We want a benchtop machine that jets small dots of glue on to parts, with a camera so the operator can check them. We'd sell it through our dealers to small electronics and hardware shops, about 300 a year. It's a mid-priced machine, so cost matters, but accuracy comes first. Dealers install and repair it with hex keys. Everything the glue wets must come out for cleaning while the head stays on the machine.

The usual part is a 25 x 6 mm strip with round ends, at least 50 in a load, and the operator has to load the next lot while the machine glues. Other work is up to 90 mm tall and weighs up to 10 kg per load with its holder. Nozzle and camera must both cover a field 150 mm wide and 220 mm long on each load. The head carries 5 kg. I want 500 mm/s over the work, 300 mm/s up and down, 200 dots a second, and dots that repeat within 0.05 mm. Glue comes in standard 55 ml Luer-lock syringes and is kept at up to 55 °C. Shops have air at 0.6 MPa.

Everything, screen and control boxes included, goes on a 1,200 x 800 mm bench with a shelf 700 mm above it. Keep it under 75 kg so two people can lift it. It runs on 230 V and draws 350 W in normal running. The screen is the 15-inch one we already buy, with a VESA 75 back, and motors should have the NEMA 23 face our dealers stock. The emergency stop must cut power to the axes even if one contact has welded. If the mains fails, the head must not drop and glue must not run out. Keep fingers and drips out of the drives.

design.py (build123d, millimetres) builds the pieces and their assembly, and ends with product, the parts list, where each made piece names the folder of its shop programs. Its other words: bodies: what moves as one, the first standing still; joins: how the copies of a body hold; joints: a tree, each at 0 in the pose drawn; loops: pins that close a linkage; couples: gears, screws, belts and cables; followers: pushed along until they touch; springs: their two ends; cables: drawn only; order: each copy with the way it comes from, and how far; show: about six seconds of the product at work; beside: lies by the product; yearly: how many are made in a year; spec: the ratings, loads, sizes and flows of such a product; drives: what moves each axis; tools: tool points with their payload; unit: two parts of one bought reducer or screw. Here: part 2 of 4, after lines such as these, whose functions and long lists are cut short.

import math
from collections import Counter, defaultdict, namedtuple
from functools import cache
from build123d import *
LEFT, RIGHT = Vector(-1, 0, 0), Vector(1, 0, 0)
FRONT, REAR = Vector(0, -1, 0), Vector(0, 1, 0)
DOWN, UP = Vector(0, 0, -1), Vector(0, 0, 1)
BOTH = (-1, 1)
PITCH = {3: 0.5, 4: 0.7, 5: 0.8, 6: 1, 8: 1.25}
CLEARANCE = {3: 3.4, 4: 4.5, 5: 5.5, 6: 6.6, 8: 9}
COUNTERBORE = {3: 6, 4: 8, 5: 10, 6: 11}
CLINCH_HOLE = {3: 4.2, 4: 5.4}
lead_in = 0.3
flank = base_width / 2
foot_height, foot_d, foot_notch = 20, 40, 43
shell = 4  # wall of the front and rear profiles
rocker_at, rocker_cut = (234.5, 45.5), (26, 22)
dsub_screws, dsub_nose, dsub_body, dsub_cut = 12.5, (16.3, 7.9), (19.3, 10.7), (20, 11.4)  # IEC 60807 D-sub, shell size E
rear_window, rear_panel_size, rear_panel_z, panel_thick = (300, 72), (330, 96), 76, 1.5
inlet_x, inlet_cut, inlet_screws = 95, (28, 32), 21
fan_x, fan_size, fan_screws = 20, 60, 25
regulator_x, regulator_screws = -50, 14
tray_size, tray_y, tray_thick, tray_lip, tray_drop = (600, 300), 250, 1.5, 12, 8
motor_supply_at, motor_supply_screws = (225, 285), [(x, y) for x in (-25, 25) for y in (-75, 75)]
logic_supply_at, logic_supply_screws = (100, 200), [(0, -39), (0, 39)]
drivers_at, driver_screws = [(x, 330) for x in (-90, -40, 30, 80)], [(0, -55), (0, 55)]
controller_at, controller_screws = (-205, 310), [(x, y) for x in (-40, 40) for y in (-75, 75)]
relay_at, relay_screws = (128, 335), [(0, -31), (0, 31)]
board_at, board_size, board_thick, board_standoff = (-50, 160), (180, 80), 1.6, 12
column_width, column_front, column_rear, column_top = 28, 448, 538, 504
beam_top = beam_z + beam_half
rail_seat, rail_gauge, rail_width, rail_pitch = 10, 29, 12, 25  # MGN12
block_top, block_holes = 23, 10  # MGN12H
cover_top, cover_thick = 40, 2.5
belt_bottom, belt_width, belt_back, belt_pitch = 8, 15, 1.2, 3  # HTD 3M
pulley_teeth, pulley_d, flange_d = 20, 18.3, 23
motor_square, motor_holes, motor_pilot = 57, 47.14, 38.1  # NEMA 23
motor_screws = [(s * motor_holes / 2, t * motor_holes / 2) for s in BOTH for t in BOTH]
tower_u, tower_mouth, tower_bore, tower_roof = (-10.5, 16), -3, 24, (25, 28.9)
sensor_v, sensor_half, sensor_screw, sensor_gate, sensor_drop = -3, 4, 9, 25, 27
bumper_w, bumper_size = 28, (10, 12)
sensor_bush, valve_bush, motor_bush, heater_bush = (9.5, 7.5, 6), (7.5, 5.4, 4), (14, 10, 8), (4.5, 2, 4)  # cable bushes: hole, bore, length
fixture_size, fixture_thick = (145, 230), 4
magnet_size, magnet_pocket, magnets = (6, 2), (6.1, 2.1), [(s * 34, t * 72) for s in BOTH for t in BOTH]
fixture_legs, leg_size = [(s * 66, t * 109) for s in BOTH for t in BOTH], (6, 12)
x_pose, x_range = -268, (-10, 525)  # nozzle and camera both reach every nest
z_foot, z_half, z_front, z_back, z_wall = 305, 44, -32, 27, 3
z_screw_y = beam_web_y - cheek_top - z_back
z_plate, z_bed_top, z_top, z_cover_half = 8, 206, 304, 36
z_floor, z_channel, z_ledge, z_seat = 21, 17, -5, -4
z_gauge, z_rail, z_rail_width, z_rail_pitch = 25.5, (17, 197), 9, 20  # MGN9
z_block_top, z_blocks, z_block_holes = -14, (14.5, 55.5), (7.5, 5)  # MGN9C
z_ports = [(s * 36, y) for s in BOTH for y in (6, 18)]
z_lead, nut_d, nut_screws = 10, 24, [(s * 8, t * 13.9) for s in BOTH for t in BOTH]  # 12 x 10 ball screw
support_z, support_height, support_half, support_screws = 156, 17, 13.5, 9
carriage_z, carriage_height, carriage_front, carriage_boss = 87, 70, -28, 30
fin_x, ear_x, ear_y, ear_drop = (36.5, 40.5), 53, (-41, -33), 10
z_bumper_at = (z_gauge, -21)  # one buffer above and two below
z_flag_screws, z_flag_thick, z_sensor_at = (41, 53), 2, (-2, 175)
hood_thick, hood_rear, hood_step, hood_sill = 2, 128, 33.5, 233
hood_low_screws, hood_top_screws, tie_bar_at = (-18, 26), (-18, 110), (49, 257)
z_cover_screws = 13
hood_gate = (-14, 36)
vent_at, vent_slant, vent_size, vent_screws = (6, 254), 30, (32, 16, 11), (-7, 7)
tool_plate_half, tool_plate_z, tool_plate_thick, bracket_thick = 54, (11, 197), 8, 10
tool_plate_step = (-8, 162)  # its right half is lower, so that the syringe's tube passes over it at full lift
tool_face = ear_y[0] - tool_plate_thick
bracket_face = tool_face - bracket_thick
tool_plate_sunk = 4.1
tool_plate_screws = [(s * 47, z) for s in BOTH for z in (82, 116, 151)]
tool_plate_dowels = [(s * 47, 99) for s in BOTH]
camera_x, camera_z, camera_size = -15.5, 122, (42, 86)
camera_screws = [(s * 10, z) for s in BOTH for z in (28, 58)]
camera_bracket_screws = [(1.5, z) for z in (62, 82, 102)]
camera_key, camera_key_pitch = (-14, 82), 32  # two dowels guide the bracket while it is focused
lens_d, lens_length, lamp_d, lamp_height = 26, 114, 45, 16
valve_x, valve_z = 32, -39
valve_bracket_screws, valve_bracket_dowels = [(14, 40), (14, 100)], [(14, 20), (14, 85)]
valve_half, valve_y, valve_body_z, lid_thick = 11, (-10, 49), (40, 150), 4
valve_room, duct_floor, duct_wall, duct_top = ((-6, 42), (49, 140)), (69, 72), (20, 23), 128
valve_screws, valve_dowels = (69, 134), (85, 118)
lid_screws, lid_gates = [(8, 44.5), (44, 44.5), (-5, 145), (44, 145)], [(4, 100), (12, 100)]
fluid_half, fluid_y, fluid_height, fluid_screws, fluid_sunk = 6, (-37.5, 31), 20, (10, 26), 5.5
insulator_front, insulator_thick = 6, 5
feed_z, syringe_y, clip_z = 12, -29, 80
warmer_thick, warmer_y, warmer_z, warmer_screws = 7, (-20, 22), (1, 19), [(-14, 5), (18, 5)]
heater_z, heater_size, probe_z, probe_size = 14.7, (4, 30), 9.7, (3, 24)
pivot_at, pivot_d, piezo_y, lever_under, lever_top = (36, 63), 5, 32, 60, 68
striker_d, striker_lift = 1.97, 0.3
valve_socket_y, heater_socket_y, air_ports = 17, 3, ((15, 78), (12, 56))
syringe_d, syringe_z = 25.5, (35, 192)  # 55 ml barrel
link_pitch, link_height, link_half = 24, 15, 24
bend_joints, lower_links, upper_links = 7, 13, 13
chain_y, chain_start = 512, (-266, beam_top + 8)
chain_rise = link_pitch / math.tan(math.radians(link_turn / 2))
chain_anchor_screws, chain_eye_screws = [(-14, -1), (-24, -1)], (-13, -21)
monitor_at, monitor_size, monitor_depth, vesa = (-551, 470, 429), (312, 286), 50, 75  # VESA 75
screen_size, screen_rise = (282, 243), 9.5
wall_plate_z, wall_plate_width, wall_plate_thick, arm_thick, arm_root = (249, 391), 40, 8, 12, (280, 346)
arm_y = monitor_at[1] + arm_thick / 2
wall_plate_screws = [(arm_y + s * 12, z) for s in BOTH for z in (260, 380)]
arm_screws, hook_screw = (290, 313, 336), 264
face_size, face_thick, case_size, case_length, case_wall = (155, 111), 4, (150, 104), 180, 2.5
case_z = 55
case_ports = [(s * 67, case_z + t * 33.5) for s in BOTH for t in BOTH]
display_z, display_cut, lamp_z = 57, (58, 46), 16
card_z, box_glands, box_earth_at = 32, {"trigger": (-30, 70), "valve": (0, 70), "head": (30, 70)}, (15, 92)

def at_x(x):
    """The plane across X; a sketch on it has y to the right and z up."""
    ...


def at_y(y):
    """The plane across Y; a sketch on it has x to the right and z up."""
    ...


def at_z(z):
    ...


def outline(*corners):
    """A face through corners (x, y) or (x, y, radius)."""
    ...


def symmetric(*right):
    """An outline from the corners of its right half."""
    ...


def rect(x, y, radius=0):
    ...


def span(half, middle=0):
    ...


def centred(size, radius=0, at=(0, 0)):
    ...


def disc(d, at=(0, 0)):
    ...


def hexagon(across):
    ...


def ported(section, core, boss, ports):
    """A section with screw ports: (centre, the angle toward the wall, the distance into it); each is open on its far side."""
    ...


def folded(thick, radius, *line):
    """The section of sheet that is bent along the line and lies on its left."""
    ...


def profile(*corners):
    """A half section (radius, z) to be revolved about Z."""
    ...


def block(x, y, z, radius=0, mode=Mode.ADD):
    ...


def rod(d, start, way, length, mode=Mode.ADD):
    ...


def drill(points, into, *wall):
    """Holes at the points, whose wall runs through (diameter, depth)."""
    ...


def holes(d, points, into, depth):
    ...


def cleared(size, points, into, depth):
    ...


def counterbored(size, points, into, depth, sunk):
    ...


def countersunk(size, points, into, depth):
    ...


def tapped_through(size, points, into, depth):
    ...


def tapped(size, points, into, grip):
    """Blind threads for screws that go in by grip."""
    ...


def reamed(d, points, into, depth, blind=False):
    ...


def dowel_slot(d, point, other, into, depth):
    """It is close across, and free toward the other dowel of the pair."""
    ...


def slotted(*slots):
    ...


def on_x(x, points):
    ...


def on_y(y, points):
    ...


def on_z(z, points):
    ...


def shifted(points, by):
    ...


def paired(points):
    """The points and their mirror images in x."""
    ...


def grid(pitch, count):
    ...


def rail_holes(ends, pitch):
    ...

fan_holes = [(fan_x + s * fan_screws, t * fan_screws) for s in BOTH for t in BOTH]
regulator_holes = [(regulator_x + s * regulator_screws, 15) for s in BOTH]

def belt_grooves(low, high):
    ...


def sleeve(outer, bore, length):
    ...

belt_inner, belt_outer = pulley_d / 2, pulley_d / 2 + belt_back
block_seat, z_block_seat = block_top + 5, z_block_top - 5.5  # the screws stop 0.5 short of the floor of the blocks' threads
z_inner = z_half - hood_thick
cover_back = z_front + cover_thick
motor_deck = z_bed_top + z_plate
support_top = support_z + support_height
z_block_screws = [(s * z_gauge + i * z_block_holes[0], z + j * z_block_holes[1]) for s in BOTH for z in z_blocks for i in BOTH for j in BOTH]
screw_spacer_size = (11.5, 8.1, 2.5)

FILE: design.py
def make_z_carriage():
    """Its fins pass through the slots beside the cover and end in two ears for the tool plate."""
    half = [(fin_x[1], z_block_top), (fin_x[1], ear_y[1]), (ear_x, ear_y[1]), (ear_x, ear_y[0]), (fin_x[0], ear_y[0]), (fin_x[0], carriage_front)]
    with BuildPart() as carriage:
        extrude(symmetric(*half), carriage_height, UP)
        for s in BOTH:
            block(sorted((s * fin_x[0], s * ear_x)), ear_y, (-ear_drop, 0))
        block(span(15), (z_block_top, z_floor - 2), (0, carriage_boss))
        reamed(nut_d, [(0, 0, 0)], UP, carriage_boss)
        tapped(4, on_z(0, nut_screws), UP, 6.5)
        counterbored(3, on_y(carriage_front, z_block_screws), REAR, z_block_top - carriage_front, z_block_seat - carriage_front)
        tapped_through(4, on_y(ear_y[0], shifted(tool_plate_screws, (0, -carriage_z))), REAR, ear_y[1] - ear_y[0])
        reamed(4, on_y(ear_y[0], shifted(tool_plate_dowels, (0, -carriage_z))), REAR, ear_y[1] - ear_y[0])
        tapped(3, on_z(0, paired([z_bumper_at])), UP, 6)
        tapped(3, [(*z_bumper_at, carriage_height)], DOWN, 6)
        tapped(3, [(-ear_x, sum(ear_y) / 2, z) for z in z_flag_screws], RIGHT, 5)
    return carriage.part


def make_z_flag():
    with BuildPart() as flag:
        extrude(at_x(0) * rect((ear_y[0], z_sensor_at[0] + 5), (z_flag_screws[0] - 6, z_flag_screws[1] + 6), 2), z_flag_thick, LEFT)
        cleared(3, [(0, sum(ear_y) / 2, z) for z in z_flag_screws], LEFT, z_flag_thick)
    return flag.part


hood_back_thick, hood_back_screws = 1.5, 10


def make_motor_plate():
    rear = hood_step - hood_back_thick
    with BuildPart() as plate:
        block(span(z_inner), (cover_back, rear), (0, z_plate))
        reamed(motor_pilot, [(0, 0, z_plate)], DOWN, z_plate)
        tapped_through(4, on_z(z_plate, motor_screws), DOWN, z_plate)
        cleared(4, on_z(z_plate, z_ports), DOWN, z_plate)
        for s in BOTH:
            tapped(3, [(s * z_inner, y, z_plate / 2) for y in hood_low_screws], LEFT * s, 6)
        tapped(3, [(s * hood_back_screws, rear, z_plate / 2) for s in BOTH], FRONT, 4.5)
    return plate.part


chain_end = (chain_start[0] + (lower_links - upper_links) * link_pitch, chain_start[1] + chain_rise)
eye_holes = [(chain_end[0] - x_pose + x, chain_y - z_screw_y) for x in chain_eye_screws]


def make_top_plate():
    rear = hood_rear - hood_back_thick
    with BuildPart() as plate:
        block(span(z_inner), (cover_back, rear), (0, z_plate))
        tapped(3, [(s * hood_back_screws, rear, z_plate / 2) for s in BOTH], FRONT, 4.5)
        holes(motor_bush[0], [(*hood_gate, 0)], UP, z_plate)
        tapped_through(3, on_z(z_plate, eye_holes), DOWN, z_plate)
        for s in BOTH:
            tapped(3, [(s * z_inner, y, z_plate / 2) for y in hood_top_screws], LEFT * s, 6)
        tapped(3, [(s * z_cover_screws, cover_back, z_plate / 2) for s in BOTH], REAR, 5.5)
    return plate.part


hood_screws = [(y, z_bed_top + z_plate / 2) for y in hood_low_screws] + [(y, z_top - z_plate / 2) for y in hood_top_screws]


def make_hood_side():
    """The hood covers the Z motor; its rear part stands clear of the drag chain's lower run."""
    with BuildPart() as side:
        extrude(at_x(0) * outline((z_front, z_bed_top), (hood_step, z_bed_top, 1), (hood_step, hood_sill, 2), (hood_rear, hood_sill, 1), (hood_rear, z_top, 1), (z_front, z_top)), hood_thick, RIGHT)
        cleared(3, on_x(0, [*hood_screws, tie_bar_at]), RIGHT, hood_thick)
    return side.part


hood_back_holes = [(s * hood_back_screws, y, z - z_plate / 2) for y, z in ((hood_step, motor_deck), (hood_rear, z_top)) for s in BOTH]


def make_hood_back():
    t = hood_back_thick
    with BuildPart() as back:
        extrude(at_x(-z_inner + 0.3) * folded(t, t, (hood_step, z_bed_top), (hood_step, hood_sill), (hood_rear, hood_sill), (hood_rear, z_top)), 2 * z_inner - 0.6, RIGHT)
        cleared(3, hood_back_holes, FRONT, t)
    return back.part


def z_cover_section():
    return symmetric((z_cover_half, z_front, 1.5), (z_cover_half, cover_back))


z_cover_holes = [(s * z_cover_screws, z) for s in BOTH for z in (z_plate / 2, z_top - z_plate / 2)]
vent_place = Plane((vent_at[0], z_front, vent_at[1]), x_dir=RIGHT, z_dir=FRONT).location * Rot(0, 0, -vent_slant)


def make_z_cover():
    with BuildPart() as cover:
        extrude(z_cover_section(), z_top, UP)
        cleared(3, on_y(z_front, z_cover_holes), REAR, cover_thick)
        tapped_through(3, [(vent_place * Pos(x, 0, 0)).position for x in vent_screws], REAR, cover_thick)
    return cover.part


# Tool holders


camera_dowels = shifted(grid((0, camera_key_pitch), (1, 2)), camera_key)
tool_plate_slot = dowel_slot(4, *on_y(ear_y[0], tool_plate_dowels), FRONT, 5)


def make_tool_plate():
    half, (low, high), (x, step) = tool_plate_half, tool_plate_z, tool_plate_step
    with BuildPart() as plate:
        extrude(at_y(tool_face) * outline((-half, low, 2), (half, low, 2), (half, step, 2), (x, step, 7), (x, high, 2), (-half, high, 2)), tool_plate_thick, REAR)
        counterbored(4, on_y(tool_face, tool_plate_screws), REAR, tool_plate_thick, tool_plate_sunk)
        tapped_through(4, on_y(tool_face, camera_bracket_screws + valve_bracket_screws + [(1.5, 42), (1.5, 22)]), REAR, tool_plate_thick)
        reamed(4, on_y(ear_y[0], tool_plate_dowels[1:]), FRONT, 5, blind=True)
        slotted(tool_plate_slot)
        reamed(4, on_y(tool_face, valve_bracket_dowels), REAR, tool_plate_thick)
        reamed(5, on_y(tool_face, camera_dowels), REAR, tool_plate_thick)
    return plate.part


camera_holes = shifted(camera_screws, (camera_x, camera_z))


def make_camera_bracket():
    x, top = camera_bracket_screws[0][0], camera_z + 68
    with BuildPart() as bracket:
        with BuildSketch(at_y(tool_face)):
            add(outline((x + 6, 52, 2), (x + 6, top, 2), (camera_x - 19, top, 2), (camera_x - 19, camera_z, 2), (camera_x - 8, camera_z - 11, 8), (camera_x - 8, 52, 2)))
            with Locations(*camera_bracket_screws):
                SlotOverall(12, CLEARANCE[4], rotation=90, mode=Mode.SUBTRACT)
        extrude(amount=bracket_thick)
        with BuildSketch(at_y(tool_face)), Locations(camera_key):
            SlotOverall(camera_key_pitch + 14, 5.04, rotation=90)
        extrude(amount=4.5, mode=Mode.SUBTRACT)
        countersunk(3, on_y(tool_face, camera_holes), FRONT, bracket_thick)
    return bracket.part


valve_holes, valve_pins = ([(valve_x, valve_z + z) for z in heights] for heights in (valve_screws, valve_dowels))
valve_bracket_slots = [dowel_slot(4, *on_y(tool_face, valve_bracket_dowels[::-1]), FRONT, 5), dowel_slot(4, *on_y(bracket_face, valve_pins[::-1]), REAR, 6.5)]


def make_valve_bracket():
    """It stays on the valve, and goes back on two dowels of the tool plate."""
    with BuildPart() as bracket:
        extrude(at_y(tool_face) * rect((9, valve_x + valve_half), (tool_plate_z[0], 111), 2), bracket_thick, FRONT)
        cleared(4, on_y(bracket_face, valve_bracket_screws), REAR, bracket_thick)
        counterbored(4, on_y(tool_face, valve_holes), FRONT, bracket_thick, 4.4)
        reamed(4, on_y(tool_face, [valve_bracket_dowels[0], valve_pins[0]]), FRONT, bracket_thick)
        slotted(*valve_bracket_slots)
    return bracket.part


# Jet valve

room_half = valve_half - lid_thick
neck_z = fluid_height + insulator_thick
bush_d, bush_z, bush_neck, bush_guide, weep_d = 8, (fluid_height - 3, 46), (5, fluid_height + 0.5, neck_z - 0.5), 35, 3
bush_play, bush_bore, weep_z = 0.02, (2, 2.5), (fluid_height + neck_z) / 2
fine_pitch, stud_pitch, socket_pitch = 0.75, 0.5, 0.6


def make_valve_housing():
    """Chromium steel grows little against the stack. A wall leads the cooling air to the top of the room, and from there down the whole stack."""
    (front, rear), (low, high), ((near, far), (floor, roof)), r = valve_y, valve_body_z, valve_room, 3.2
    neck = outline((front, neck_z), (fluid_y[1], neck_z), (fluid_y[1], low, 4), (fluid_y[1] + 6, low), (fluid_y[1] + 6, low + 3), (front, low + 3))
    room = outline(
        (near, floor, r), (far, floor, r), (far, roof, r), (near, roof, r), (near, duct_floor[1], r), (duct_wall[0], duct_floor[1], r),
        (duct_wall[0], duct_top, 1), (duct_wall[1], duct_top, 1), (duct_wall[1], duct_floor[0], 1), (near, duct_floor[0], r),
    )
    with BuildPart() as housing:
        extrude(at_x(-room_half) * rect(valve_y, valve_body_z, 2), room_half + valve_half, RIGHT)
        extrude(at_x(-fluid_half) * neck, 2 * fluid_half, RIGHT)
        extrude(at_x(-room_half) * room, 2 * room_half, RIGHT, mode=Mode.SUBTRACT)
        reamed(pivot_d - 0.02, [(room_half, *pivot_at)], RIGHT, lid_thick)  # the m6 pin is pressed in, with retaining compound
        tapped_through(5, on_x(valve_half, air_ports), LEFT, lid_thick)
        tapped(3, on_x(-room_half, lid_screws), RIGHT, 6)
        reamed(bush_d, [(0, 0, neck_z)], UP, floor + r - neck_z)
        tapped(3, [(0, y, neck_z) for y in fluid_screws], UP, 5.5)
        for size, y in ((6, piezo_y), (8, heater_socket_y), (9, valve_socket_y)):
            tapped_through(size, [(0, y, high)], DOWN, high - roof)
        tapped_through(4, [(0, rear, z) for z in valve_screws], FRONT, rear - far)
        reamed(4, [(0, rear, z) for z in valve_dowels], FRONT, rear - far)
        tapped_through(4, [(0, front, clip_z)], REAR, near - front)
    return housing.part


def make_valve_lid():
    with BuildPart() as lid:
        extrude(at_x(-valve_half) * rect(valve_y, valve_body_z, 2), lid_thick, RIGHT)
        countersunk(3, on_x(-valve_half, lid_screws), RIGHT, lid_thick)
        reamed(pivot_d, [(-room_half, *pivot_at)], LEFT, lid_thick)
        holes(heater_bush[0], on_x(-valve_half, lid_gates), RIGHT, lid_thick)
    return lid.part


lever_bore, lever_hub = 5.3, 5
pivot_crown = (pivot_at[0], pivot_at[1] + pivot_d / 2)
lever_eye = (pivot_crown[0], pivot_crown[1] - lever_bore / 2)
lever_spacer_size = (8, pivot_d + 0.1, room_half - lever_hub / 2 - 0.05)


def make_lever():
    """It makes the stroke nine times as long. The spring always presses its wide eye on to the pin's crown, where it rolls without play or sliding."""
    (y, z), r = lever_eye, lever_top - lever_eye[1]
    with BuildPart() as lever:
        extrude(at_x(-lever_hub / 2) * outline((-3, lever_under, 1), (4, lever_under, 6), (y - 8, z - r), (y + r, z - r, 4), (y + r, lever_top, 4), (y - 8, lever_top), (-3, lever_under + 2.5, 1)), lever_hub, RIGHT)
        holes(lever_bore, [(-lever_hub / 2, y, z)], RIGHT, lever_hub)
    return lever.part


def make_lever_spacer():
    return sleeve(*lever_spacer_size)


def make_guide_bush():
    """It centres the fluid block, backs the seal and seats the spring, and slides out below with the striker. Glue that passes the seal leaves by the hole in its neck."""
    r, (low, high), (neck, start, end), (guide, relief) = (bush_d - bush_play) / 2, bush_z, bush_neck, (d / 2 for d in bush_bore)
    outside = [(r - lead_in, low), (r, low + lead_in), (r, start), (neck / 2, start), (neck / 2, end), (r, end), (r, high - lead_in), (r - lead_in, high)]
    with BuildPart() as bush:
        revolve(profile(*outside, (relief, high), (relief, bush_guide), (guide, bush_guide), (guide, end), (relief, end), (relief, low)), Axis.Z)
        holes(weep_d, [(0, -r, weep_z)], REAR, 2 * r)
    return bush.part


def make_insulator():
    """It keeps the fluid block's heat from the housing."""
    with BuildPart() as insulator:
        block(span(fluid_half), (insulator_front, fluid_y[1]), (fluid_height, neck_z), 1)
        cleared(3, [(0, y, fluid_height) for y in fluid_screws], UP, insulator_thick)
    return insulator.part


seal_depth = 0.8  # recesses for O-rings of 1 mm cord
chamber_d, seal_flange, seal_length = 5, (6, 0.5), 2.5


def make_fluid_block():
    """Glue comes down from the syringe, along the plugged feed and round the striker to the nozzle. The bush's seat and the chamber, which centres the nozzle, are cut in line."""
    recess = lambda d: [(d + 2.4, 0), (d + 2.4, seal_depth), (d, seal_depth)]
    seat, (flange, sunk) = fluid_height - bush_z[0], seal_flange
    with BuildPart() as fluid:
        block(span(fluid_half), fluid_y, (0, fluid_height), 1)
        drill([(0, 0, fluid_height)], DOWN, (bush_d + 2 * lead_in, 0), (bush_d, lead_in), (bush_d, seat), (flange, seat), (flange, seat + sunk), (chamber_d, seat + sunk), (chamber_d, fluid_height))
        drill([(0, 0, 0)], UP, *recess(6), (6, 5.2), (5.25, 5.2), (5.25, 6.4))
        drill([(0, syringe_y, fluid_height)], DOWN, *recess(5), (5, 5.8), (4.2, 5.8), (4.2, fluid_height - feed_z))
        drill([(0, fluid_y[0], feed_z)], REAR, *recess(4), (4, 6.1), (3.3, 6.1), (3.3, -fluid_y[0]))
        counterbored(3, [(0, y, 0) for y in fluid_screws], UP, fluid_height, fluid_sunk)
        tapped(3, on_x(-fluid_half, warmer_screws), RIGHT, 5)
    return fluid.part


warmer_face, warmer_middle = -fluid_half - warmer_thick, -fluid_half - warmer_thick / 2


def make_heater_block():
    """It lies along chamber and feed, and stays on its leads when the fluid block is taken away to be cleaned."""
    with BuildPart() as warmer:
        extrude(at_x(warmer_face) * rect(warmer_y, warmer_z, 1.5), warmer_thick, RIGHT)
        countersunk(3, on_x(warmer_face, warmer_screws), RIGHT, warmer_thick)
        for z, (d, length) in ((heater_z, heater_size), (probe_z, probe_size)):
            holes(d + 0.1, [(warmer_middle, warmer_y[1], z)], FRONT, length)
    return warmer.part


holder_head, holder_flats, holder_z, holder_relief = 10, 8, (-6, 4), (5, 1.2)
holder_floor, holder_pilot, holder_bore = 0.5, (chamber_d - 0.02, 10), (3.2, -2.5)


def make_nozzle_holder():
    """The pilot beyond its thread centres the seat under the striker."""
    (low, high), (neck, width), (pilot, top), (bore, step) = holder_z, holder_relief, holder_pilot, holder_bore
    outside = [(3.5, low), (holder_head / 2, low + 1.5), (holder_head / 2, 0), (neck / 2, 0), (neck / 2, width), (3, width), (3, high), (pilot / 2, high), (pilot / 2, top - lead_in), (pilot / 2 - lead_in, top)]
    with BuildPart() as holder:
        revolve(profile((1.05, low), *outside, (bore / 2, top), (bore / 2, step), (1.5, step), (1.5, low + holder_floor), (1.05, low + holder_floor)), Axis.Z)
        for s in BOTH:
            block(sorted((s * holder_flats / 2, s * holder_head)), span(holder_head), (low, -1.5), mode=Mode.SUBTRACT)
    return holder.part


# With 44 N the spring lifts striker and lever in 0.3 ms, so they follow the stack's opening ramp of 0.35 ms.
spring_size = {"wire": 1.2, "outer": 7.6, "active_coils": 5, "free_length": 15.2, "fitted_length": lever_under - 2 - bush_z[1]}


def make_return_spring():
    return sleeve(spring_size["outer"], spring_size["outer"] - 2 * spring_size["wire"], spring_size["fitted_length"])


clip_mouth, clip_floor = 0.8, 2.6


def make_syringe_clip():
    bore, root = syringe_d + 0.8, valve_y[0] - syringe_y
    with BuildPart() as clip:
        with BuildSketch(at_z(-6)):
            add(outline((-16, -6.5, 1), (16, -6.5, 1), (16, 10, 4), (9, root, 1), (-9, root, 1), (-16, 10, 4)))
            Circle(bore / 2, mode=Mode.SUBTRACT)
        extrude(amount=12)
        chamfer(clip.edges().group_by(Axis.Z)[-1], clip_mouth)
        counterbored(4, [(0, 10, 0)], REAR, root - 10, root - 10 - clip_floor)
    return clip.part


# Monitor bracket; x = 0 on the left column's outer face

column_outside = -flank - column_width
vesa_holes = shifted(grid((vesa, vesa), (2, 2)), (monitor_at[0] - column_outside, monitor_at[2]))


def make_wall_plate():
    with BuildPart() as plate:
        extrude(at_x(0) * rect(span(wall_plate_width / 2, arm_y), wall_plate_z, 6), wall_plate_thick, LEFT)
        counterbored(4, on_x(-wall_plate_thick, wall_plate_screws), RIGHT, wall_plate_thick, 4.4)
        countersunk(5, [(0, arm_y, z) for z in arm_screws], LEFT, wall_plate_thick)
        tapped_through(4, [(0, arm_y, hook_screw)], LEFT, wall_plate_thick)
    return plate.part


def make_monitor_arm():
    (x, z), pad, root = (monitor_at[0] - column_outside, monitor_at[2]), 50, -wall_plate_thick
    with BuildPart() as arm:
        with BuildSketch(at_y(monitor_at[1])):
            add(outline(
                (root, arm_root[0]), (root, arm_root[1]), (root - 45, arm_root[1], 20), (x + pad, z - 10, 20), (x + pad, z + pad, 10),
                (x - pad, z + pad, 10), (x - pad, z - pad, 10), (x + 15, z - pad, 20), (root - 55, arm_root[0], 20),
            ))
            with Locations((x, z)):
                Circle(25, mode=Mode.SUBTRACT)
        extrude(amount=-arm_thick)
        cleared(4, on_y(monitor_at[1], vesa_holes), REAR, arm_thick)  # VESA 75
        tapped(5, [(root, arm_y, z) for z in arm_screws], LEFT, 12)
    return arm.part


def make_cable_hook():
    with BuildPart() as hook:
        extrude(at_y(-7) * folded(1.5, 1.5, (-19, -22), (-11, -30), (0, -19), (0, 7)), 14, REAR)
        cleared(4, [(0, 0, 0)], LEFT, 1.5)
    return hook.part


# Valve controller


def make_controller_face():
    with BuildPart() as face:
        extrude(at_y(0) * rect(span(face_size[0] / 2), (1, 1 + face_size[1]), 2), face_thick, REAR)
        extrude(at_y(0) * centred(display_cut, 3, (0, display_z)), face_thick, REAR, mode=Mode.SUBTRACT)
        countersunk(3, on_y(0, case_ports), REAR, face_thick)
        holes(3.1, [(0, 0, lamp_z)], REAR, face_thick)
    return face.part


def case_section():
    inner = (case_size[0] - 2 * case_wall, case_size[1] - 2 * case_wall)
    section = centred(case_size, 4, (0, case_z)) - centred(inner, 1.5, (0, case_z))
    for s in BOTH:
        for z in (card_z - 2, card_z + 1.9):
            section += rect(sorted((s * (inner[0] / 2 - 3), s * (inner[0] / 2 + 1))), (z, z + 2))
    return ported(section, 2.5, 7, [(p, 0 if p[0] > 0 else 180, 6.5) for p in case_ports])


def make_controller_case():
    with BuildPart() as case:
        extrude(at_y(0) * case_section(), case_length, REAR)
        tapped(3, on_y(0, case_ports), REAR, 8)
        tapped(3, on_y(case_length, case_ports), FRONT, 8)
    return case.part


def make_controller_back():
    with BuildPart() as back:
        extrude(at_y(0) * centred(case_size, 4, (0, case_z)), face_thick, REAR)
        countersunk(3, on_y(face_thick, case_ports), FRONT, face_thick)
        tapped_through(12, on_y(0, box_glands.values()), REAR, face_thick)
        tapped_through(4, on_y(0, [box_earth_at]), REAR, face_thick)
        holes(4.5, on_y(0, shifted(grid((9, 9), (9, 2)), (0, 45))), REAR, face_thick)
    return back.part


# Bought pieces

SCREWS = {"Cap": "ISO4762", "Button": "ISO7380", "Countersunk": "ISO10642", "Set": "ISO4026"}
CAP_HEAD = {3: 5.5, 4: 7, 5: 8.5, 6: 10}


def threads(size, points, into, depth, male=False, pitch=None):
    return [{"male": male, "d": size, "pitch": pitch or PITCH[size], "from": list(p), "to": list(Vector(p) + into * depth)} for p in points]


def threaded(listed):
    for thread in listed:
        run = Vector(thread["to"]) - Vector(thread["from"])
        rod(thread["d"], thread["from"], run.normalized(), run.length, Mode.ADD if thread["male"] else Mode.SUBTRACT)


def turned(*corners):
    with BuildPart() as part:
        revolve(profile(*corners), Axis.Z)
    return part.part


@cache
def make_screw(kind, d, length):
    r, tip = d / 2, 0.12 * d
    head, key = {
        "Cap": ([(r, 0), (CAP_HEAD[d] / 2, 0), (CAP_HEAD[d] / 2, 0.9 * d), (CAP_HEAD[d] / 2 - 0.1 * d, d)], 0.8),
        "Button": ([(r, 0), (0.95 * d, 0), (0.95 * d, 0.1 * d), (0.62 * d, 0.55 * d, 0.4 * d), (0.4 * d, 0.55 * d)], 0.63),
        "Countersunk": ([(r, -0.62 * d), (1.12 * d, 0)], 0.63),
        "Set": ([(r, 0)], 0.5),
    }[kind]
    top = head[-1][1]
    with BuildPart() as screw:
        revolve(profile((0, -length), (r - tip, -length), (r, tip - length), *head, (0, top)), Axis.Z)
        extrude(at_z(top) * hexagon(key * d), 0.4 * d, DOWN, mode=Mode.SUBTRACT)
    return screw.part


@cache
def make_dowel(d, length):
    return turned((0, 0), (0.4 * d, 0), (d / 2, 0.1 * d), (d / 2, length - 0.1 * d), (0.4 * d, length), (0, length))


serrated_threads = threads(4, [(0, 0, 0)], DOWN, 12, male=True)


def make_serrated_screw():
    """The teeth under its flange bite through the anodising, so that each screw bonds a profile to the deck; they are left out."""
    with BuildPart() as screw:
        revolve(profile((0, 0), (4.4, 0), (4.4, 0.8), (3.5, 1.2), (3.5, 4.4, 0.4), (0, 4.4)), Axis.Z)
        threaded(serrated_threads)
        extrude(at_z(4.4) * hexagon(3), 2, DOWN, mode=Mode.SUBTRACT)
    return screw.part


washer_thick = 0.5


def make_toothed_washer():
    with BuildPart() as washer:
        with BuildSketch():
            Circle(4)
            Circle(2.15, mode=Mode.SUBTRACT)
            with PolarLocations(4, 8):
                Rectangle(2, 1, mode=Mode.SUBTRACT)
        extrude(amount=washer_thick)
    return washer.part


def make_locating_pin():
    """Its nose finds the fixture from 2 mm aside, and its land is too short to wedge."""
    return turned((0, -7.5), (2.6, -7.5), (3.01, -7), (3.01, 0), (3, 0), (3, 1), (1, fixture_thick, 0.8), (0, fixture_thick))


def make_magnet():
    r, height = magnet_size[0] / 2, magnet_size[1]
    return turned((0, 0), (r - 0.15, 0), (r, 0.15), (r, height - 0.15), (r - 0.15, height), (0, height))


def make_nut(d, across, height):
    with BuildPart() as nut:
        extrude(hexagon(across) - disc(d), height, UP)
    return nut.part


def make_clinch_nut(d):
    body, height = {3: (6.3, 1.5), 4: (7.9, 2)}[d]
    return turned((d / 2, -0.9), (CLINCH_HOLE[d] / 2, -0.9), (CLINCH_HOLE[d] / 2, 0), (body / 2, 0), (body / 2, height), (d / 2, height))


BEARINGS = {"695": (5, 7.6, 13, 4), "686": (6, 8.2, 13, 5), "708": (8, 12.5, 22, 7), "F688": (8, 10.6, 16, 5)}


def make_inner_ring(name):
    bore, split, outside, width = BEARINGS[name]
    return sleeve(split, bore, width)


def make_outer_ring(name):
    bore, split, outside, width = BEARINGS[name]
    r, inside = outside / 2, (split + 0.5) / 2
    return turned((inside, 0), (r - lead_in, 0), (r, lead_in), (r, width - lead_in), (r - lead_in, width), (inside, width))


def make_flanged_ring():
    bore, split, outside, width = BEARINGS["F688"]
    r, inside, seat = outside / 2, (split + 0.5) / 2, tower_roof[1] - tower_roof[0]
    return turned((inside, 0), (r - lead_in, 0), (r, lead_in), (r, seat), (r + 1, seat), (r + 1, width), (inside, width))


def make_o_ring(bore, cord):
    with BuildPart() as ring:
        Torus((bore + cord) / 2, cord / 2)
    return ring.part


Guide = namedtuple("Guide", "width height pitch sunk block length top under holes thread")
MGN12 = Guide(rail_width, 8, rail_pitch, 4.5, 27, 45.4, block_top - rail_seat, 3, (block_holes, block_holes), 3.5)
MGN9 = Guide(z_rail_width, 6.5, z_rail_pitch, 3.5, 20, 28.9, z_seat - z_block_top, 2, z_block_holes[::-1], 3)
rail_bore = 3.5  # MGN9 and MGN12 rails, for M3


def make_rail(guide, ends):
    with BuildPart() as rail:
        extrude(at_x(ends[0]) * symmetric((guide.width / 2, 0), (guide.width / 2, guide.height, 0.5)), ends[1] - ends[0], RIGHT)
        drill([(u, 0, guide.height) for u in rail_holes(ends, guide.pitch)], DOWN, (COUNTERBORE[3], 0), (COUNTERBORE[3], guide.sunk), (rail_bore, guide.sunk), (rail_bore, guide.height))
    return rail.part


def guide_threads(guide):
    return threads(3, [(s * guide.holes[0], t * guide.holes[1], guide.top) for s in BOTH for t in BOTH], DOWN, guide.thread)


def make_guide_block(guide):
    half, way = guide.block / 2, guide.width / 2 + 0.03
    with BuildPart() as runner:
        extrude(at_x(-guide.length / 2) * symmetric((half, guide.top), (half, guide.under), (way, guide.under), (way, guide.height + 0.03)), guide.length, RIGHT)
        threaded(guide_threads(guide))
    return runner.part


motor_flange, motor_length, z_motor_length, shaft_r, shaft_flat = 5, 76, 81, 3.99, 3.5
motor_outlet, z_motor_outlet = (-motor_square / 2 - 10, 0, -65), (hood_gate[0], -hood_gate[1], -55)


def stator(length):
    half, notch = motor_square / 2, motor_holes / 2 - 4.5
    body = centred((motor_square, motor_square)) - [Pos(s * half, t * half) * centred((2 * (half - notch),) * 2, 4) for s in BOTH for t in BOTH]
    block(span(half), span(half), (-motor_flange, 0), 4)
    extrude(at_z(-motor_flange) * body, length - motor_flange, DOWN)
    rod(motor_pilot - 0.04, (0, 0, 0), UP, 1.6)
    cleared(4, on_z(0, motor_screws), DOWN, motor_flange)
    holes(8.1, [(0, 0, 1.6)], DOWN, 42)


def make_motor():
    with BuildPart() as motor:
        stator(motor_length)
        block((motor_outlet[0], -motor_square / 2), span(6), span(9, motor_outlet[2]))
    return motor.part


def make_z_motor():
    with BuildPart() as motor:
        stator(z_motor_length)
        block(span(7, z_motor_outlet[0]), (z_motor_outlet[1] - 6, -motor_square / 2), (z_motor_outlet[2], z_motor_outlet[2] + 20))
    return motor.part


def make_rotor(length, flat_end):
    with BuildPart() as rotor:
        rod(2 * shaft_r, (0, 0, -40), UP, 40 + length)
        block(span(5), (shaft_flat, 5), (4, flat_end), mode=Mode.SUBTRACT)
    return rotor.part


pulley_hub, pulley_screw_w = 9, 2
pulley_threads = threads(4, [(0, pulley_hub, pulley_screw_w)], FRONT, 5.6) + threads(4, [(pulley_hub, 0, pulley_screw_w)], LEFT, 5.6)


def make_pulley():
    low, high, flange = belt_bottom - 0.5, belt_bottom + belt_width + 0.5, flange_d / 2
    with BuildPart() as pulley:
        revolve(profile((4, -2.5), (pulley_hub, -2.5), (pulley_hub, low - 1), (flange, low - 1), (flange, low), (belt_inner, low), (belt_inner, high), (flange, high), (flange, high + 1), (4, high + 1)), Axis.Z)
        belt_grooves(low, high)
        threaded(pulley_threads)
    return pulley.part


def make_belt(axis):  # an open toothed belt whose ends meet in the clamp, drawn as a plain loop
    centres = axis.motor - axis.idler
    with BuildPart() as belt:
        with BuildSketch(at_z(belt_bottom)), Locations((axis.idler + centres / 2, 0)):
            SlotCenterToCenter(centres, 2 * belt_outer)
            SlotCenterToCenter(centres, 2 * belt_inner, mode=Mode.SUBTRACT)
        extrude(amount=belt_width)
    return belt.part


sensor_ends, sensor_height = (-8, 15), 7.4


def make_home_sensor():
    with BuildPart() as sensor:
        block(sensor_ends, span(sensor_half), (0, sensor_height), 0.5)
        countersunk(3, [(sensor_screw, 0, sensor_height)], DOWN, sensor_height)
    return sensor.part


bumper_threads = threads(3, [(0, 0, 0)], DOWN, 6, male=True)
foot_threads = threads(8, [(0, 0, foot_height)], UP, 12, male=True)
leg_threads = threads(3, [(0, 0, 0)], DOWN, 8)


def stud_piece(listed, *corners):
    with BuildPart() as part:
        revolve(profile(*corners), Axis.Z)
        threaded(listed)
    return part.part


def make_bumper():
    d, length = bumper_size
    return stud_piece(bumper_threads, (0, 0), (d / 2, 0), (d / 2, length, 1.5), (0, length))


def make_cable_bush(hole, bore, length):
    r, bore, flange = 1.03 * hole / 2, bore / 2, hole / 2 + 1
    return turned((bore, -length), (r - 0.5, -length), (r, 1 - length), (r, 0), (flange, 0), (flange, 1, 0.5), (bore, 1, 0.5))


def make_foot():
    return stud_piece(foot_threads, (0, 0), (foot_d / 2 - 3, 0, 2), (foot_d / 2, foot_height), (0, foot_height))


def make_fixture_leg():
    with BuildPart() as leg:
        extrude(hexagon(leg_size[0]), leg_size[1], DOWN)
        threaded(leg_threads)
    return leg.part


spacer_threads = threads(4, [(0, 0, 0)], UP, 6, male=True) + threads(4, [(0, 0, -tray_drop)], UP, 5.6)


def make_tray_spacer():
    with BuildPart() as spacer:
        extrude(hexagon(7), tray_drop, DOWN)
        threaded(spacer_threads)
    return spacer.part


def make_deck_plug():
    return turned((0, -8), (4, -8), (4.4, -7), (4.4, 0), (6, 0), (6, 3, 2), (0, 3))


screw_shoulder, screw_end, nut_flange = support_z + 3, 193, 10
lock_nut_z, lock_nut_height = support_top + screw_spacer_size[2], 6.5
thread_top = lock_nut_z + lock_nut_height
screw_threads = threads(8, [(0, 0, thread_top)], DOWN, 8.5, male=True, pitch=1)
coupling_z, coupling_screws = (screw_end - 10, screw_end + 15), ((screw_end - 5, 2.5), (screw_end + 9, shaft_flat))
coupling_threads = threads(4, [(0, -10, z) for z, flat in coupling_screws], REAR, 8)


def make_ball_screw():
    with BuildPart() as screw:
        revolve(profile((0, 2), (3, 2), (3, z_plate + 1), (6, z_plate + 1), (6, screw_shoulder), (4, screw_shoulder), (4, thread_top), (2.99, thread_top), (2.99, screw_end), (0, screw_end)), Axis.Z)
        block(span(4), (-4, -coupling_screws[0][1]), (coupling_z[0], screw_end), mode=Mode.SUBTRACT)
    return screw.part

def make_ball_nut():
    with BuildPart() as nut:
        extrude(disc(40) & rect(span(15), span(20)), nut_flange, DOWN)
        rod(nut_d - 0.04, (0, 0, 0), UP, carriage_boss)
        holes(12.1, [(0, 0, -nut_flange)], UP, nut_flange + carriage_boss)
        drill(on_z(-nut_flange, nut_screws), UP, (7.4, 0), (7.4, 4.5), (4.5, 4.5), (4.5, nut_flange))
    return nut.part


def make_coupling():
    low, high = coupling_z
    return stud_piece(coupling_threads, (3, low), (10, low), (10, high), (4, high), (4, screw_end + 1), (3, screw_end + 1))


tie_bar_threads = threads(3, [(0, 0, -z_inner)], UP, 10) + threads(3, [(0, 0, z_inner)], DOWN, 10)


def make_tie_bar():
    with BuildPart() as bar:
        extrude(at_z(-z_inner) * hexagon(5.5), 2 * z_inner, UP)
        threaded(tie_bar_threads)
    return bar.part


link_inside, link_inner, link_outer, link_bar = 20, 21.5, 21.7, (8.5, 15.5)
link_r = link_height / 2


def chain_cheeks(shape, near, far):
    for s in BOTH:
        extrude(at_y(s * near) * shape, far - near, REAR * s)


def pin_end(x, root):
    chain_cheeks(disc(link_height, (x, 0)) + rect((root, x), span(link_r)), link_inside, link_inner)
    chain_cheeks(disc(5, (x, 0)), link_inner, link_half)


def hole_end(root):
    chain_cheeks(disc(link_height) + rect((0, root), span(link_r)) - disc(5.2), link_outer, link_half)


def make_chain_link():
    with BuildPart() as link:
        extrude(at_x(link_bar[0]) * (rect(span(link_half), span(link_r)) - rect(span(link_inside), span(link_r - 2.5))), link_bar[1] - link_bar[0], RIGHT)
        hole_end(link_bar[0])
        pin_end(link_pitch, link_bar[1])
    return link.part


anchor_floor, eye_floor, bracket_sheet = beam_top - chain_start[1], chain_end[1] - z_foot - z_top, 2


def make_chain_anchor():
    with BuildPart() as anchor:
        block((-30, -link_bar[0]), span(link_inner), (anchor_floor, anchor_floor + bracket_sheet))
        pin_end(0, -30)
        cleared(3, on_z(anchor_floor, chain_anchor_screws), UP, bracket_sheet)
    return anchor.part


def make_chain_eye():
    """It lies as the links of the upper run do: upside down."""
    with BuildPart() as eye:
        extrude(at_x(link_bar[0]) * (rect(span(link_half), (-link_r, eye_floor)) - rect(span(link_outer), (-link_r + 1.5, eye_floor - bracket_sheet))), 18, RIGHT)
        hole_end(link_bar[0])
        drill([(-x, 0, -link_r) for x in chain_eye_screws], UP, (6.2, 0), (6.2, 2), (3.4, 2), (3.4, link_r + eye_floor))
    return eye.part


C_MOUNT = {"size": 25.4, "pitch": 0.794}  # 1 inch x 32
camera_threads = threads(3, on_y(camera_size[0] / 2, camera_screws), FRONT, 6) + threads(points=[(0, 0, 0)], into=UP, depth=6, **C_MOUNT)
lens_threads = threads(points=[(0, 0, 0)], into=UP, depth=4, male=True, **C_MOUNT)
lamp_threads = threads(4, [(0, -lamp_d / 2, lamp_height / 2)], REAR, (lamp_d - lens_d) / 2 + 0.2)


def make_camera():
    half = camera_size[0] / 2
    with BuildPart() as camera:
        block(span(half), span(half), (0, camera_size[1]), 4)
        chamfer(camera.edges().group_by(Axis.Z)[-1], 2)
        block(span(8.2), span(4.2), (camera_size[1] - 6, camera_size[1]), 2, Mode.SUBTRACT)
        threaded(camera_threads)
    return camera.part


def make_lens():
    r = lens_d / 2
    ring = lambda top, height: [(r, -top), (r + 1, -top), (r + 1, -top - height), (r, -top - height)]
    return stud_piece(lens_threads, (0, 0), (r + 1, 0), (r + 1, -8), (r, -8), *ring(62, 18), (r, -lens_length), (r - 3, -lens_length), (r - 3, 3 - lens_length), (0, 3 - lens_length))


def make_ring_light():
    r, bore = lamp_d / 2, lens_d / 2 + 0.05
    return stud_piece(lamp_threads, (bore, 3), (r - 2, 0), (r, 0), (r, lamp_height, 2), (bore, lamp_height))


plug_length = 36


def hood_outline(half):
    return symmetric((half, 0), (half, 12, 2), (8, plug_length - 6, 3), (5, plug_length - 6), (5, plug_length))


def make_camera_plug():
    with BuildPart() as plug:
        extrude(at_y(-7.5) * hood_outline(15), 15, REAR)
        block(span(8.22), span(4.22), (-6, 0), 2)
    return plug.part


dsub_posts = [(s * dsub_screws, 0) for s in BOTH]
post_threads = threads(3, [(0, 0, 0)], DOWN, 5, male=True) + threads(3, [(0, 0, 5)], DOWN, 4.5)
dsub_plug_threads = threads(3, on_z(0, dsub_posts), DOWN, 3, male=True)


def make_dsub_socket():
    with BuildPart() as socket:
        block(span(15.5), span(6.25), (0, 1), 1)
        extrude(centred(dsub_nose, 2), 5.9, UP)
        extrude(centred(dsub_body, 2.5), 12, DOWN)
        cleared(3, on_z(0, dsub_posts), UP, 1)
    return socket.part


def make_jack_post():
    with BuildPart() as post:
        extrude(hexagon(4.75), 5, UP)
        threaded(post_threads)
    return post.part


def make_dsub_plug():
    with BuildPart() as plug:
        extrude(at_y(-7.5) * hood_outline(16.5), 15, REAR)
        for x, y in dsub_posts:
            rod(5, (x, y, 10), UP, 20)
        threaded(dsub_plug_threads)
    return plug.part


splitter_length, splitter_legs = 26, (-5.5, 5.5)
splitter_threads = threads(12, [(0, 0, 0)], DOWN, 12, male=True, pitch=1.5)


def make_air_splitter():
    with BuildPart() as splitter:
        extrude(at_y(-5.5) * symmetric((6, 2), (6, 7), (11, 13, 2), (11, splitter_length, 2)), 11, REAR)
        extrude(hexagon(15), 3, UP)
        threaded(splitter_threads)
        holes(6, [(0, 0, -12)], UP, 14)  # push-in inlet for 6 mm tube
    return splitter.part


def make_vent_valve():
    length, width, thick = vent_size
    with BuildPart() as vent:
        extrude(centred((length - 8, width), 3), thick, UP)
        rod(9, (-length / 2, 0, thick / 2), RIGHT, length)
        cleared(3, [(x, 0, 0) for x in vent_screws], UP, thick)
    return vent.part


piezo_z, piezo_d, striker_ball = (lever_top + 5, valve_room[1][1] - 3), 12, 0.75
nozzle_tip, orifice = holder_z[0] - 0.5, 0.1
seat_apex = nozzle_tip + 0.3
striker_tip = seat_apex + striker_ball * (math.sqrt(2) - 1) + striker_lift
piezo_threads = threads(6, [(0, 0, piezo_z[1])], UP, 18, male=True, pitch=stud_pitch)


def make_piezo():
    """A key in its stud sets the striker's lift, and the lock nut keeps it."""
    low, high = piezo_z
    with BuildPart() as piezo:
        revolve(profile((2.55, low), (piezo_d / 2, low), (piezo_d / 2, high), (0, high), (0, low + 10), (2.55, low + 10)), Axis.Z)
        threaded(piezo_threads)
        extrude(at_z(piezo_threads[0]["to"][2]) * hexagon(3), 3, DOWN, mode=Mode.SUBTRACT)
    return piezo.part


def make_piezo_tip():
    return turned((0, lever_top), (1.25, lever_top, 24), (2.5, lever_top + 0.125), (2.5, piezo_z[0] + 9.9), (0, piezo_z[0] + 9.9))


def make_striker():
    r, neck = striker_d / 2, lever_under - 2
    crown = [(3.7, lever_under - 0.28), (1.85, lever_under, 24), (0, lever_under)]
    return turned((0, striker_tip), (striker_ball, striker_tip, striker_ball), (striker_ball, 0), (r, 1), (r, neck), (3.7, neck), *crown)


def make_striker_seal():
    """Its flange lies under the guide bush, and the glue's pressure closes its two lips."""
    r, bore, flange, sunk, lips = chamber_d / 2 + 0.02, striker_d / 2 - 0.02, seal_flange[0] / 2 - 0.05, -seal_flange[1], -seal_length
    return turned((bore, 0), (flange, 0), (flange, sunk), (r, sunk), (r, lips), (r - 0.4, lips), (r - 0.5, -1.2), (bore + 0.5, -1.2), (bore + 0.4, lips), (bore, lips))


def make_nozzle():
    """A 90 degree seat over an orifice that is only 0.35 long."""
    shoulder, r = holder_z[0] + holder_floor, orifice / 2
    return turned((r, nozzle_tip), (0.5, nozzle_tip), (1, holder_z[0]), (1, shoulder), (1.51, shoulder), (1.51, shoulder + 2.5), (1.1, shoulder + 2.5), (1.1, seat_apex + 1.1), (r, seat_apex + r))


LUER_LOCK = {"size": 7.8, "pitch": 2.5}  # ISO 80369-7; its sealing cone is drawn as a flat face
luer_top = syringe_z[0] - 3
luer_threads = threads(5, [(0, 0, fluid_height)], DOWN, 4.5, male=True) + threads(points=[(0, 0, luer_top)], into=DOWN, depth=4, male=True, **LUER_LOCK)
syringe_threads = threads(points=[(0, 0, luer_top - 4)], into=UP, depth=4, **LUER_LOCK)
syringe_bore = syringe_d - 2.9


def make_luer_adapter():
    with BuildPart() as adapter:
        extrude(at_z(fluid_height) * hexagon(9), 5, UP)
        rod(6.5, (0, 0, fluid_height), UP, luer_top - fluid_height)
        threaded(luer_threads)
        holes(2.5, [(0, 0, luer_top)], DOWN, 2 * luer_top)
    return adapter.part


def make_syringe():
    (low, high), r, bore = syringe_z, syringe_d / 2, syringe_bore / 2
    return stud_piece(syringe_threads, (1.25, luer_top - 4), (6.5, luer_top - 4), (8, low), (8, low + 7), (r, low + 11, 2), (r, high), (bore, high), (bore, low + 12), (1.25, low + 3))


def make_syringe_piston():
    r, z = syringe_bore / 2, syringe_z[1] - 50
    return turned((0, z - 5), (r, z), (r, z + 12), (r - 1, z + 12), (r - 1, z + 1), (0, z - 3))


syringe_inlet = syringe_z[1] + 42


def make_syringe_head():
    top, r = syringe_z[1], syringe_bore / 2
    return turned((1.5, top - 10), (r, top - 10), (r, top), (13.5, top), (14.5, top + 12, 2), (7, top + 14, 1), (7, syringe_inlet - 8, 2), (4.5, syringe_inlet), (1.5, syringe_inlet))


valve_socket_threads = threads(9, [(0, 0, 0)], DOWN, 9, male=True, pitch=socket_pitch)  # push-pull, size 0B
heater_socket_threads = threads(8, [(0, 0, 0)], DOWN, 10, male=True) + threads(8, [(0, 0, 10)], DOWN, 7, male=True, pitch=1)  # IEC 61076-2-104
heater_plug_threads = threads(8, [(0, 0, 4)], UP, 6, pitch=1)
valve_plug_top = 42


def make_valve_socket():
    with BuildPart() as socket:
        extrude(hexagon(10), 1.5, UP)
        threaded(valve_socket_threads)
        reamed(7, [(0, 0, 1.5)], DOWN, 8.5)
    return socket.part


def make_valve_plug():
    return turned((0, -7), (3.2, -7), (3.51, -6.5), (3.51, 1.5), (4.75, 1.5), (4.75, 17), (4.3, 17), (4.3, 27), (2.8, valve_plug_top), (0, valve_plug_top))


def make_heater_socket():
    with BuildPart() as socket:
        extrude(hexagon(10), 3, UP)
        threaded(heater_socket_threads)
    return socket.part


def make_heater_plug():
    return stud_piece(heater_plug_threads, (0, 4), (5, 4), (5, 14), (4.2, 14), (4.8, 30, 3), (3, valve_plug_top), (0, valve_plug_top))


elbow_threads = threads(5, [(0, 0, 0)], DOWN, 3.5, male=True)
elbow_reach, elbow_mouth = 12, 15


def make_elbow():
    with BuildPart() as elbow:
        extrude(hexagon(8), 5, UP)
        rod(9, (0, 0, 5), UP, elbow_reach - 2)
        rod(10, (0, -5, elbow_reach), REAR, elbow_mouth + 5)
        threaded(elbow_threads)
        holes(2, [(0, 0, -3.5)], UP, elbow_reach + 3.5)
        holes(4, [(0, elbow_mouth, elbow_reach)], FRONT, elbow_mouth + 1)
    return elbow.part


def make_elbow_collar():
    with BuildPart() as collar:
        extrude(at_y(elbow_mouth) * (disc(10, (0, elbow_reach)) - disc(4.2, (0, elbow_reach))), 3, REAR)
    return collar.part


filter_top = 76


def make_air_filter():
    """Its restrictor lets 9 l/min of shop air through to cool the piezo, whatever the syringe's pressure."""
    restrictor = [(1.2, 11), (0.2, 11), (0.2, 10), (1.2, 10)]
    return turned((1.2, -12), (2.01, -12), (2.01, 6), (4.5, 6), (4.5, 16), (7, 18), (7, 66, 2), (4, 68), (4, filter_top), (1.2, filter_top), *restrictor)


button_threads = threads(19, [(0, 0, 0)], DOWN, 14, male=True, pitch=1)
stop_threads = threads(22, [(0, 0, 0)], DOWN, 14, male=True, pitch=1)
button_depth, stop_depth = 30, 42


def make_push_button():
    return stud_piece(button_threads, (0, -button_depth), (8, -button_depth), (8, 0), (11, 0), (11, 1), (9.5, 2), (8.5, 2), (8.5, 0.5), (6.5, 0.5), (6.5, 2), (0, 2.5))


def make_button_ring():
    return turned((6.5, 0.5), (8.5, 0.5), (8.5, 1.8), (6.5, 1.8))


def make_stop_button():
    return stud_piece(stop_threads, (0, -stop_depth), (10, -stop_depth), (10, 0), (12.5, 0), (12.5, 12, 1), (9, 14), (9, 22), (0, 22))


def make_stop_mushroom():
    return turned((0, 22), (11, 22), (14.5, 25, 1), (14.5, 33, 4), (0, 35))


rocker_bezel, rocker_depth = (30, 27), 23


def make_rocker_frame():
    half = [side / 2 - 0.15 for side in rocker_cut]
    with BuildPart() as frame:
        block(span(rocker_bezel[0] / 2), span(rocker_bezel[1] / 2), (0, 2), 1.5)
        block(span(half[0]), span(half[1]), (-15, 0), 2)
        block(span(9), span(5), (-rocker_depth, -15))
        for s in BOTH:
            block(sorted((s * (half[0] - 2.5), s * (half[0] - 1))), span(5), (-13, 0), mode=Mode.SUBTRACT)
            extrude(at_y(-4) * outline((s * half[0], -shell), (s * (half[0] + 0.65), -shell), (s * half[0], -11)), 8, REAR)
    return frame.part


def make_rocker():
    with BuildPart() as rocker:
        extrude(at_x(-9.5) * outline((-8.5, 2), (8.5, 2), (8.5, 3), (0, 3.6, 12), (-8.5, 6.5)), 19, RIGHT)
    return rocker.part


inlet_depth, fan_thick, regulator_depth = 45, 25, 45
fan_threads = threads(4, on_z(0, shifted(fan_holes, (-fan_x, 0))), UP, 10)
regulator_threads = threads(4, on_z(0, shifted(regulator_holes, (-regulator_x, 0))), UP, 9)


def make_mains_inlet():
    with BuildPart() as inlet:
        extrude(at_z(-panel_thick) * centred((2 * inlet_screws + 8, inlet_cut[1] + 4), 4), 3, DOWN)
        block(span(inlet_cut[0] / 2 - 0.2), span(inlet_cut[1] / 2 - 0.2), (-panel_thick, inlet_depth), 2)
        extrude(at_z(-panel_thick - 3) * symmetric((12, -3, 1), (12, 8), (7.5, 13)), 16, UP, mode=Mode.SUBTRACT)  # IEC 60320 C14
        cleared(3, [(s * inlet_screws, 0, -panel_thick) for s in BOTH], DOWN, 3)
    return inlet.part


def make_fan():
    with BuildPart() as fan:
        extrude(centred((fan_size, fan_size), 4) - disc(fan_size - 3), fan_thick, UP)
        rod(26, (0, 0, 2), UP, fan_thick - 2)
        with BuildSketch(at_z(fan_thick - 3)), PolarLocations(20.5, 4, 45):
            Rectangle(18, 3)
        extrude(amount=3)
        with BuildSketch(at_z(4)), PolarLocations(19, 7):
            Rectangle(16, 1.5, rotation=25)
        extrude(amount=15)
        threaded(fan_threads)
    return fan.part


def make_regulator():
    with BuildPart() as regulator:
        block(span(20), span(24), (0, regulator_depth), 3)
        threaded(regulator_threads)
    return regulator.part


gland_top = 22


def make_gland():
    with BuildPart() as gland:
        revolve(profile((3.25, -8), (6, -8), (6, 5.5), (8.4, 5.5), (8.4, 16, 4), (6, gland_top), (3.25, gland_top)), Axis.Z)
        extrude(hexagon(15) - disc(12), 3.5, UP)
    return gland.part


motor_supply_size, logic_supply_size, supply_terminals = (115, 215, 30), (97, 129, 30), 12
motor_supply_threads, logic_supply_threads = threads(4, on_z(0, motor_supply_screws), UP, 4.6), threads(3, on_z(0, logic_supply_screws), UP, 4.6)


def make_supply(size, listed):
    width, length, height = size
    with BuildPart() as supply:
        block(span(width / 2), span(length / 2), (0, height))
        block(span(width / 2 - 8), (-length / 2 - supply_terminals, -length / 2), (6, 22))
        with BuildSketch(at_z(height)), GridLocations(10, 0, int(width / 10) - 1, 1):
            SlotOverall(length - 40, 4, rotation=90)
        extrude(amount=-1, mode=Mode.SUBTRACT)
        threaded(listed)
    return supply.part


unit_flange = 3
driver_size, controller_size, relay_size, driver_strip = (34, 100, 65), (110, 140, 45), (45, 50, 60), 10.5


def flanged_unit(size, screws):
    width, length, height = size
    block(span(width / 2), span(length / 2), (0, height), 1)
    block(span(width / 2), span(screws[-1][1] + 4.5), (0, unit_flange), 1)
    cleared(4, on_z(0, screws), UP, unit_flange)


def make_driver():
    with BuildPart() as driver:
        flanged_unit(driver_size, driver_screws)
        block(span(8), span(driver_size[1] / 2), (driver_size[2], driver_size[2] + driver_strip))
        for k in range(4):
            block((driver_size[0] / 2 - 8, driver_size[0] / 2), span(driver_size[1] / 2), span(4, 12 + 13 * k), mode=Mode.SUBTRACT)
    return driver.part


def make_motion_controller():
    with BuildPart() as controller:
        flanged_unit(controller_size, controller_screws)
        with BuildSketch(at_z(controller_size[2])), GridLocations(10, 0, 9, 1):
            Rectangle(6, controller_size[1])
        extrude(amount=-6, mode=Mode.SUBTRACT)
    return controller.part


def make_relay():
    with BuildPart() as relay:
        flanged_unit(relay_size, relay_screws)
    return relay.part


lug_barrel, lug_thick = (-10, 0, 9), 0.8


def make_earth_lug():
    with BuildPart() as lug:
        extrude(disc(8) + rect((lug_barrel[0], 0), span(2)) - disc(4.3), lug_thick, UP)
        rod(4, (lug_barrel[0], 0, 0), UP, lug_barrel[2])
    return lug.part


monitor_threads = threads(4, on_y(0, grid((vesa, vesa), (2, 2))), FRONT, 10)  # VESA 75
monitor_front, monitor_rim, monitor_hump = -monitor_depth, 26, (220, 190)
bezel_lip, glass_thick = 3, 2
glass_size, glass_room = ([side + more for side in screen_size] for more in (5, 8))
monitor_keys = [(x, -monitor_size[1] / 2 + 13) for x in range(-21, 58, 19)]


def make_monitor():
    with BuildPart() as monitor:
        extrude(at_y(monitor_front) * centred(monitor_size, 5), monitor_rim, REAR)
        fillet(monitor.edges().group_by(Axis.Y)[0], 2)
        loft([at_y(monitor_front + monitor_rim) * centred((monitor_hump[0] + 30, monitor_hump[1] + 30), 15), at_y(0) * centred(monitor_hump, 10)])
        extrude(at_y(monitor_front) * centred(screen_size, 0, (0, screen_rise)), bezel_lip, REAR, mode=Mode.SUBTRACT)
        extrude(at_y(monitor_front + bezel_lip) * centred(glass_room, 0, (0, screen_rise)), glass_thick + 0.5, REAR, mode=Mode.SUBTRACT)
        threaded(monitor_threads)
    return monitor.part


def make_monitor_screen():
    with BuildPart() as screen:
        extrude(at_y(monitor_front + bezel_lip) * centred(glass_size, 0, (0, screen_rise)), glass_thick, REAR)
    return screen.part


def make_monitor_key():
    with BuildPart() as key:
        extrude(at_y(monitor_front) * centred((11, 3.5), 1.5), 1, FRONT)
    return key.part


def make_monitor_button():
    with BuildPart() as button:
        rod(10, (-42, monitor_front, monitor_keys[0][1] - 1), FRONT, 1)
    return button.part


def make_controller_display():
    with BuildPart() as display:
        extrude(at_y(0.5) * centred((display_cut[0] - 0.4, display_cut[1] - 0.4), 3), face_thick, REAR)
        extrude(at_y(face_thick) * centred((display_cut[0] + 8, display_cut[1] - 0.4), 1), 6, REAR)
    return display.part


def make_led():
    with BuildPart() as led:
        revolve(profile((0, 0), (1.9, 0), (1.9, 1), (1.5, 1), (1.5, 5.16, 1.5), (0, 5.16)), Axis.Z)
        block(span(1.5), span(0.25), (-4, 0))
    return led.part


card_top = card_z + board_thick


def make_piezo_driver():
    with BuildPart() as card:
        block(span(case_size[0] / 2 - case_wall - 0.2), (0.1, case_length - 0.1), (card_z, card_top))
        block((-55, -15), (40, 130), (card_top, card_top + 35))
        block((10, 50), (50, 85), (card_top, card_top + 28), 3)
        block(span(35), (140, 152), (card_top, card_top + 42))
        block(span(15), (30, 38), (card_top, card_top + 28))
    return card.part


pendant_levels, pendant_front, pendant_knob = (0, 13, 23), -92, (26, -78)
pendant_keys = shifted(grid((13, 13), (5, 6)), (0, -28))


def pendant_outline():
    return symmetric((43, pendant_front, 14), (41, -5, 60), (53, 30, 30), (51, 88, 16))


def make_pendant_base():
    with BuildPart() as base:
        extrude(pendant_outline(), pendant_levels[1], UP)
        fillet(base.edges().group_by(Axis.Z)[0], 6)
    return base.part


pendant_screen = (centred((76, 56), 3, (0, 48)), pendant_levels[2] - 1.5)


def make_pendant_top():
    with BuildPart() as top:
        extrude(at_z(pendant_levels[1]) * pendant_outline(), pendant_levels[2] - pendant_levels[1], UP)
        fillet(top.edges().group_by(Axis.Z)[-1], 4)
        extrude(at_z(pendant_screen[1]) * pendant_screen[0], 2, UP, mode=Mode.SUBTRACT)
    return top.part


def make_pendant_screen():
    with BuildPart() as screen:
        extrude(at_z(pendant_screen[1]) * pendant_screen[0], 1, UP)
    return screen.part


def make_pendant_keypad():
    with BuildPart() as keypad:
        block(span(34), span(41, -28), (pendant_levels[2], pendant_levels[2] + 0.4), 3)
        with BuildSketch(at_z(pendant_levels[2])), Locations(*pendant_keys):
            RectangleRounded(10, 10, 2)
        extrude(amount=1.2)
    return keypad.part


def make_pendant_knob():
    return turned((0, 0), (6.5, 0), (6, 7, 1.5), (0, 7))


def make_pendant_boot():
    with BuildPart() as boot:
        extrude(at_y(-7.5) * hood_outline(16.5), 15, REAR)
    return boot.part


# Assembly. A site is a place in the machine, with the body that moves there and the group that is built there.
# Set screws, jack screws and the screws of moving parts go in with medium thread locker

Site = namedtuple("Site", "place body group")
placed, bodies, steps, joins = defaultdict(list), defaultdict(list), defaultdict(list), []
HERE = [Location()]


def direction(place, way):
    return [round(c, 4) for c in (place * Pos(way)).position - place.position]


def put(name, shape, sites, spots=HERE, way=UP, travel=40, join=None, **how):
    """Copies at the spots of each site, which come from that way; without a way they belong to the unit put last."""
    copies = []
    for site in sites:
        names = []
        for spot in spots:
            place, copy = site.place * spot, f"{name}-{len(placed[name]) + 1}"
            placed[name].append((copy, place.position))
            bodies[site.body].append(copy)
            names.append(copy)
            copies.append(place * shape)
            if join:
                nearest = min((other for piece in join[1:] for other in placed[piece]), key=lambda other: (other[1] - place.position).length)
                joins.append([copy, nearest[0], join[0]])
        if way is None:
            steps[site.group][-1]["put"] += names
        else:
            steps[site.group].append({"put": names, **({} if "in_place" in how or "path" in how else {"from": direction(site.place, way), "travel": travel}), **how})
    return copies
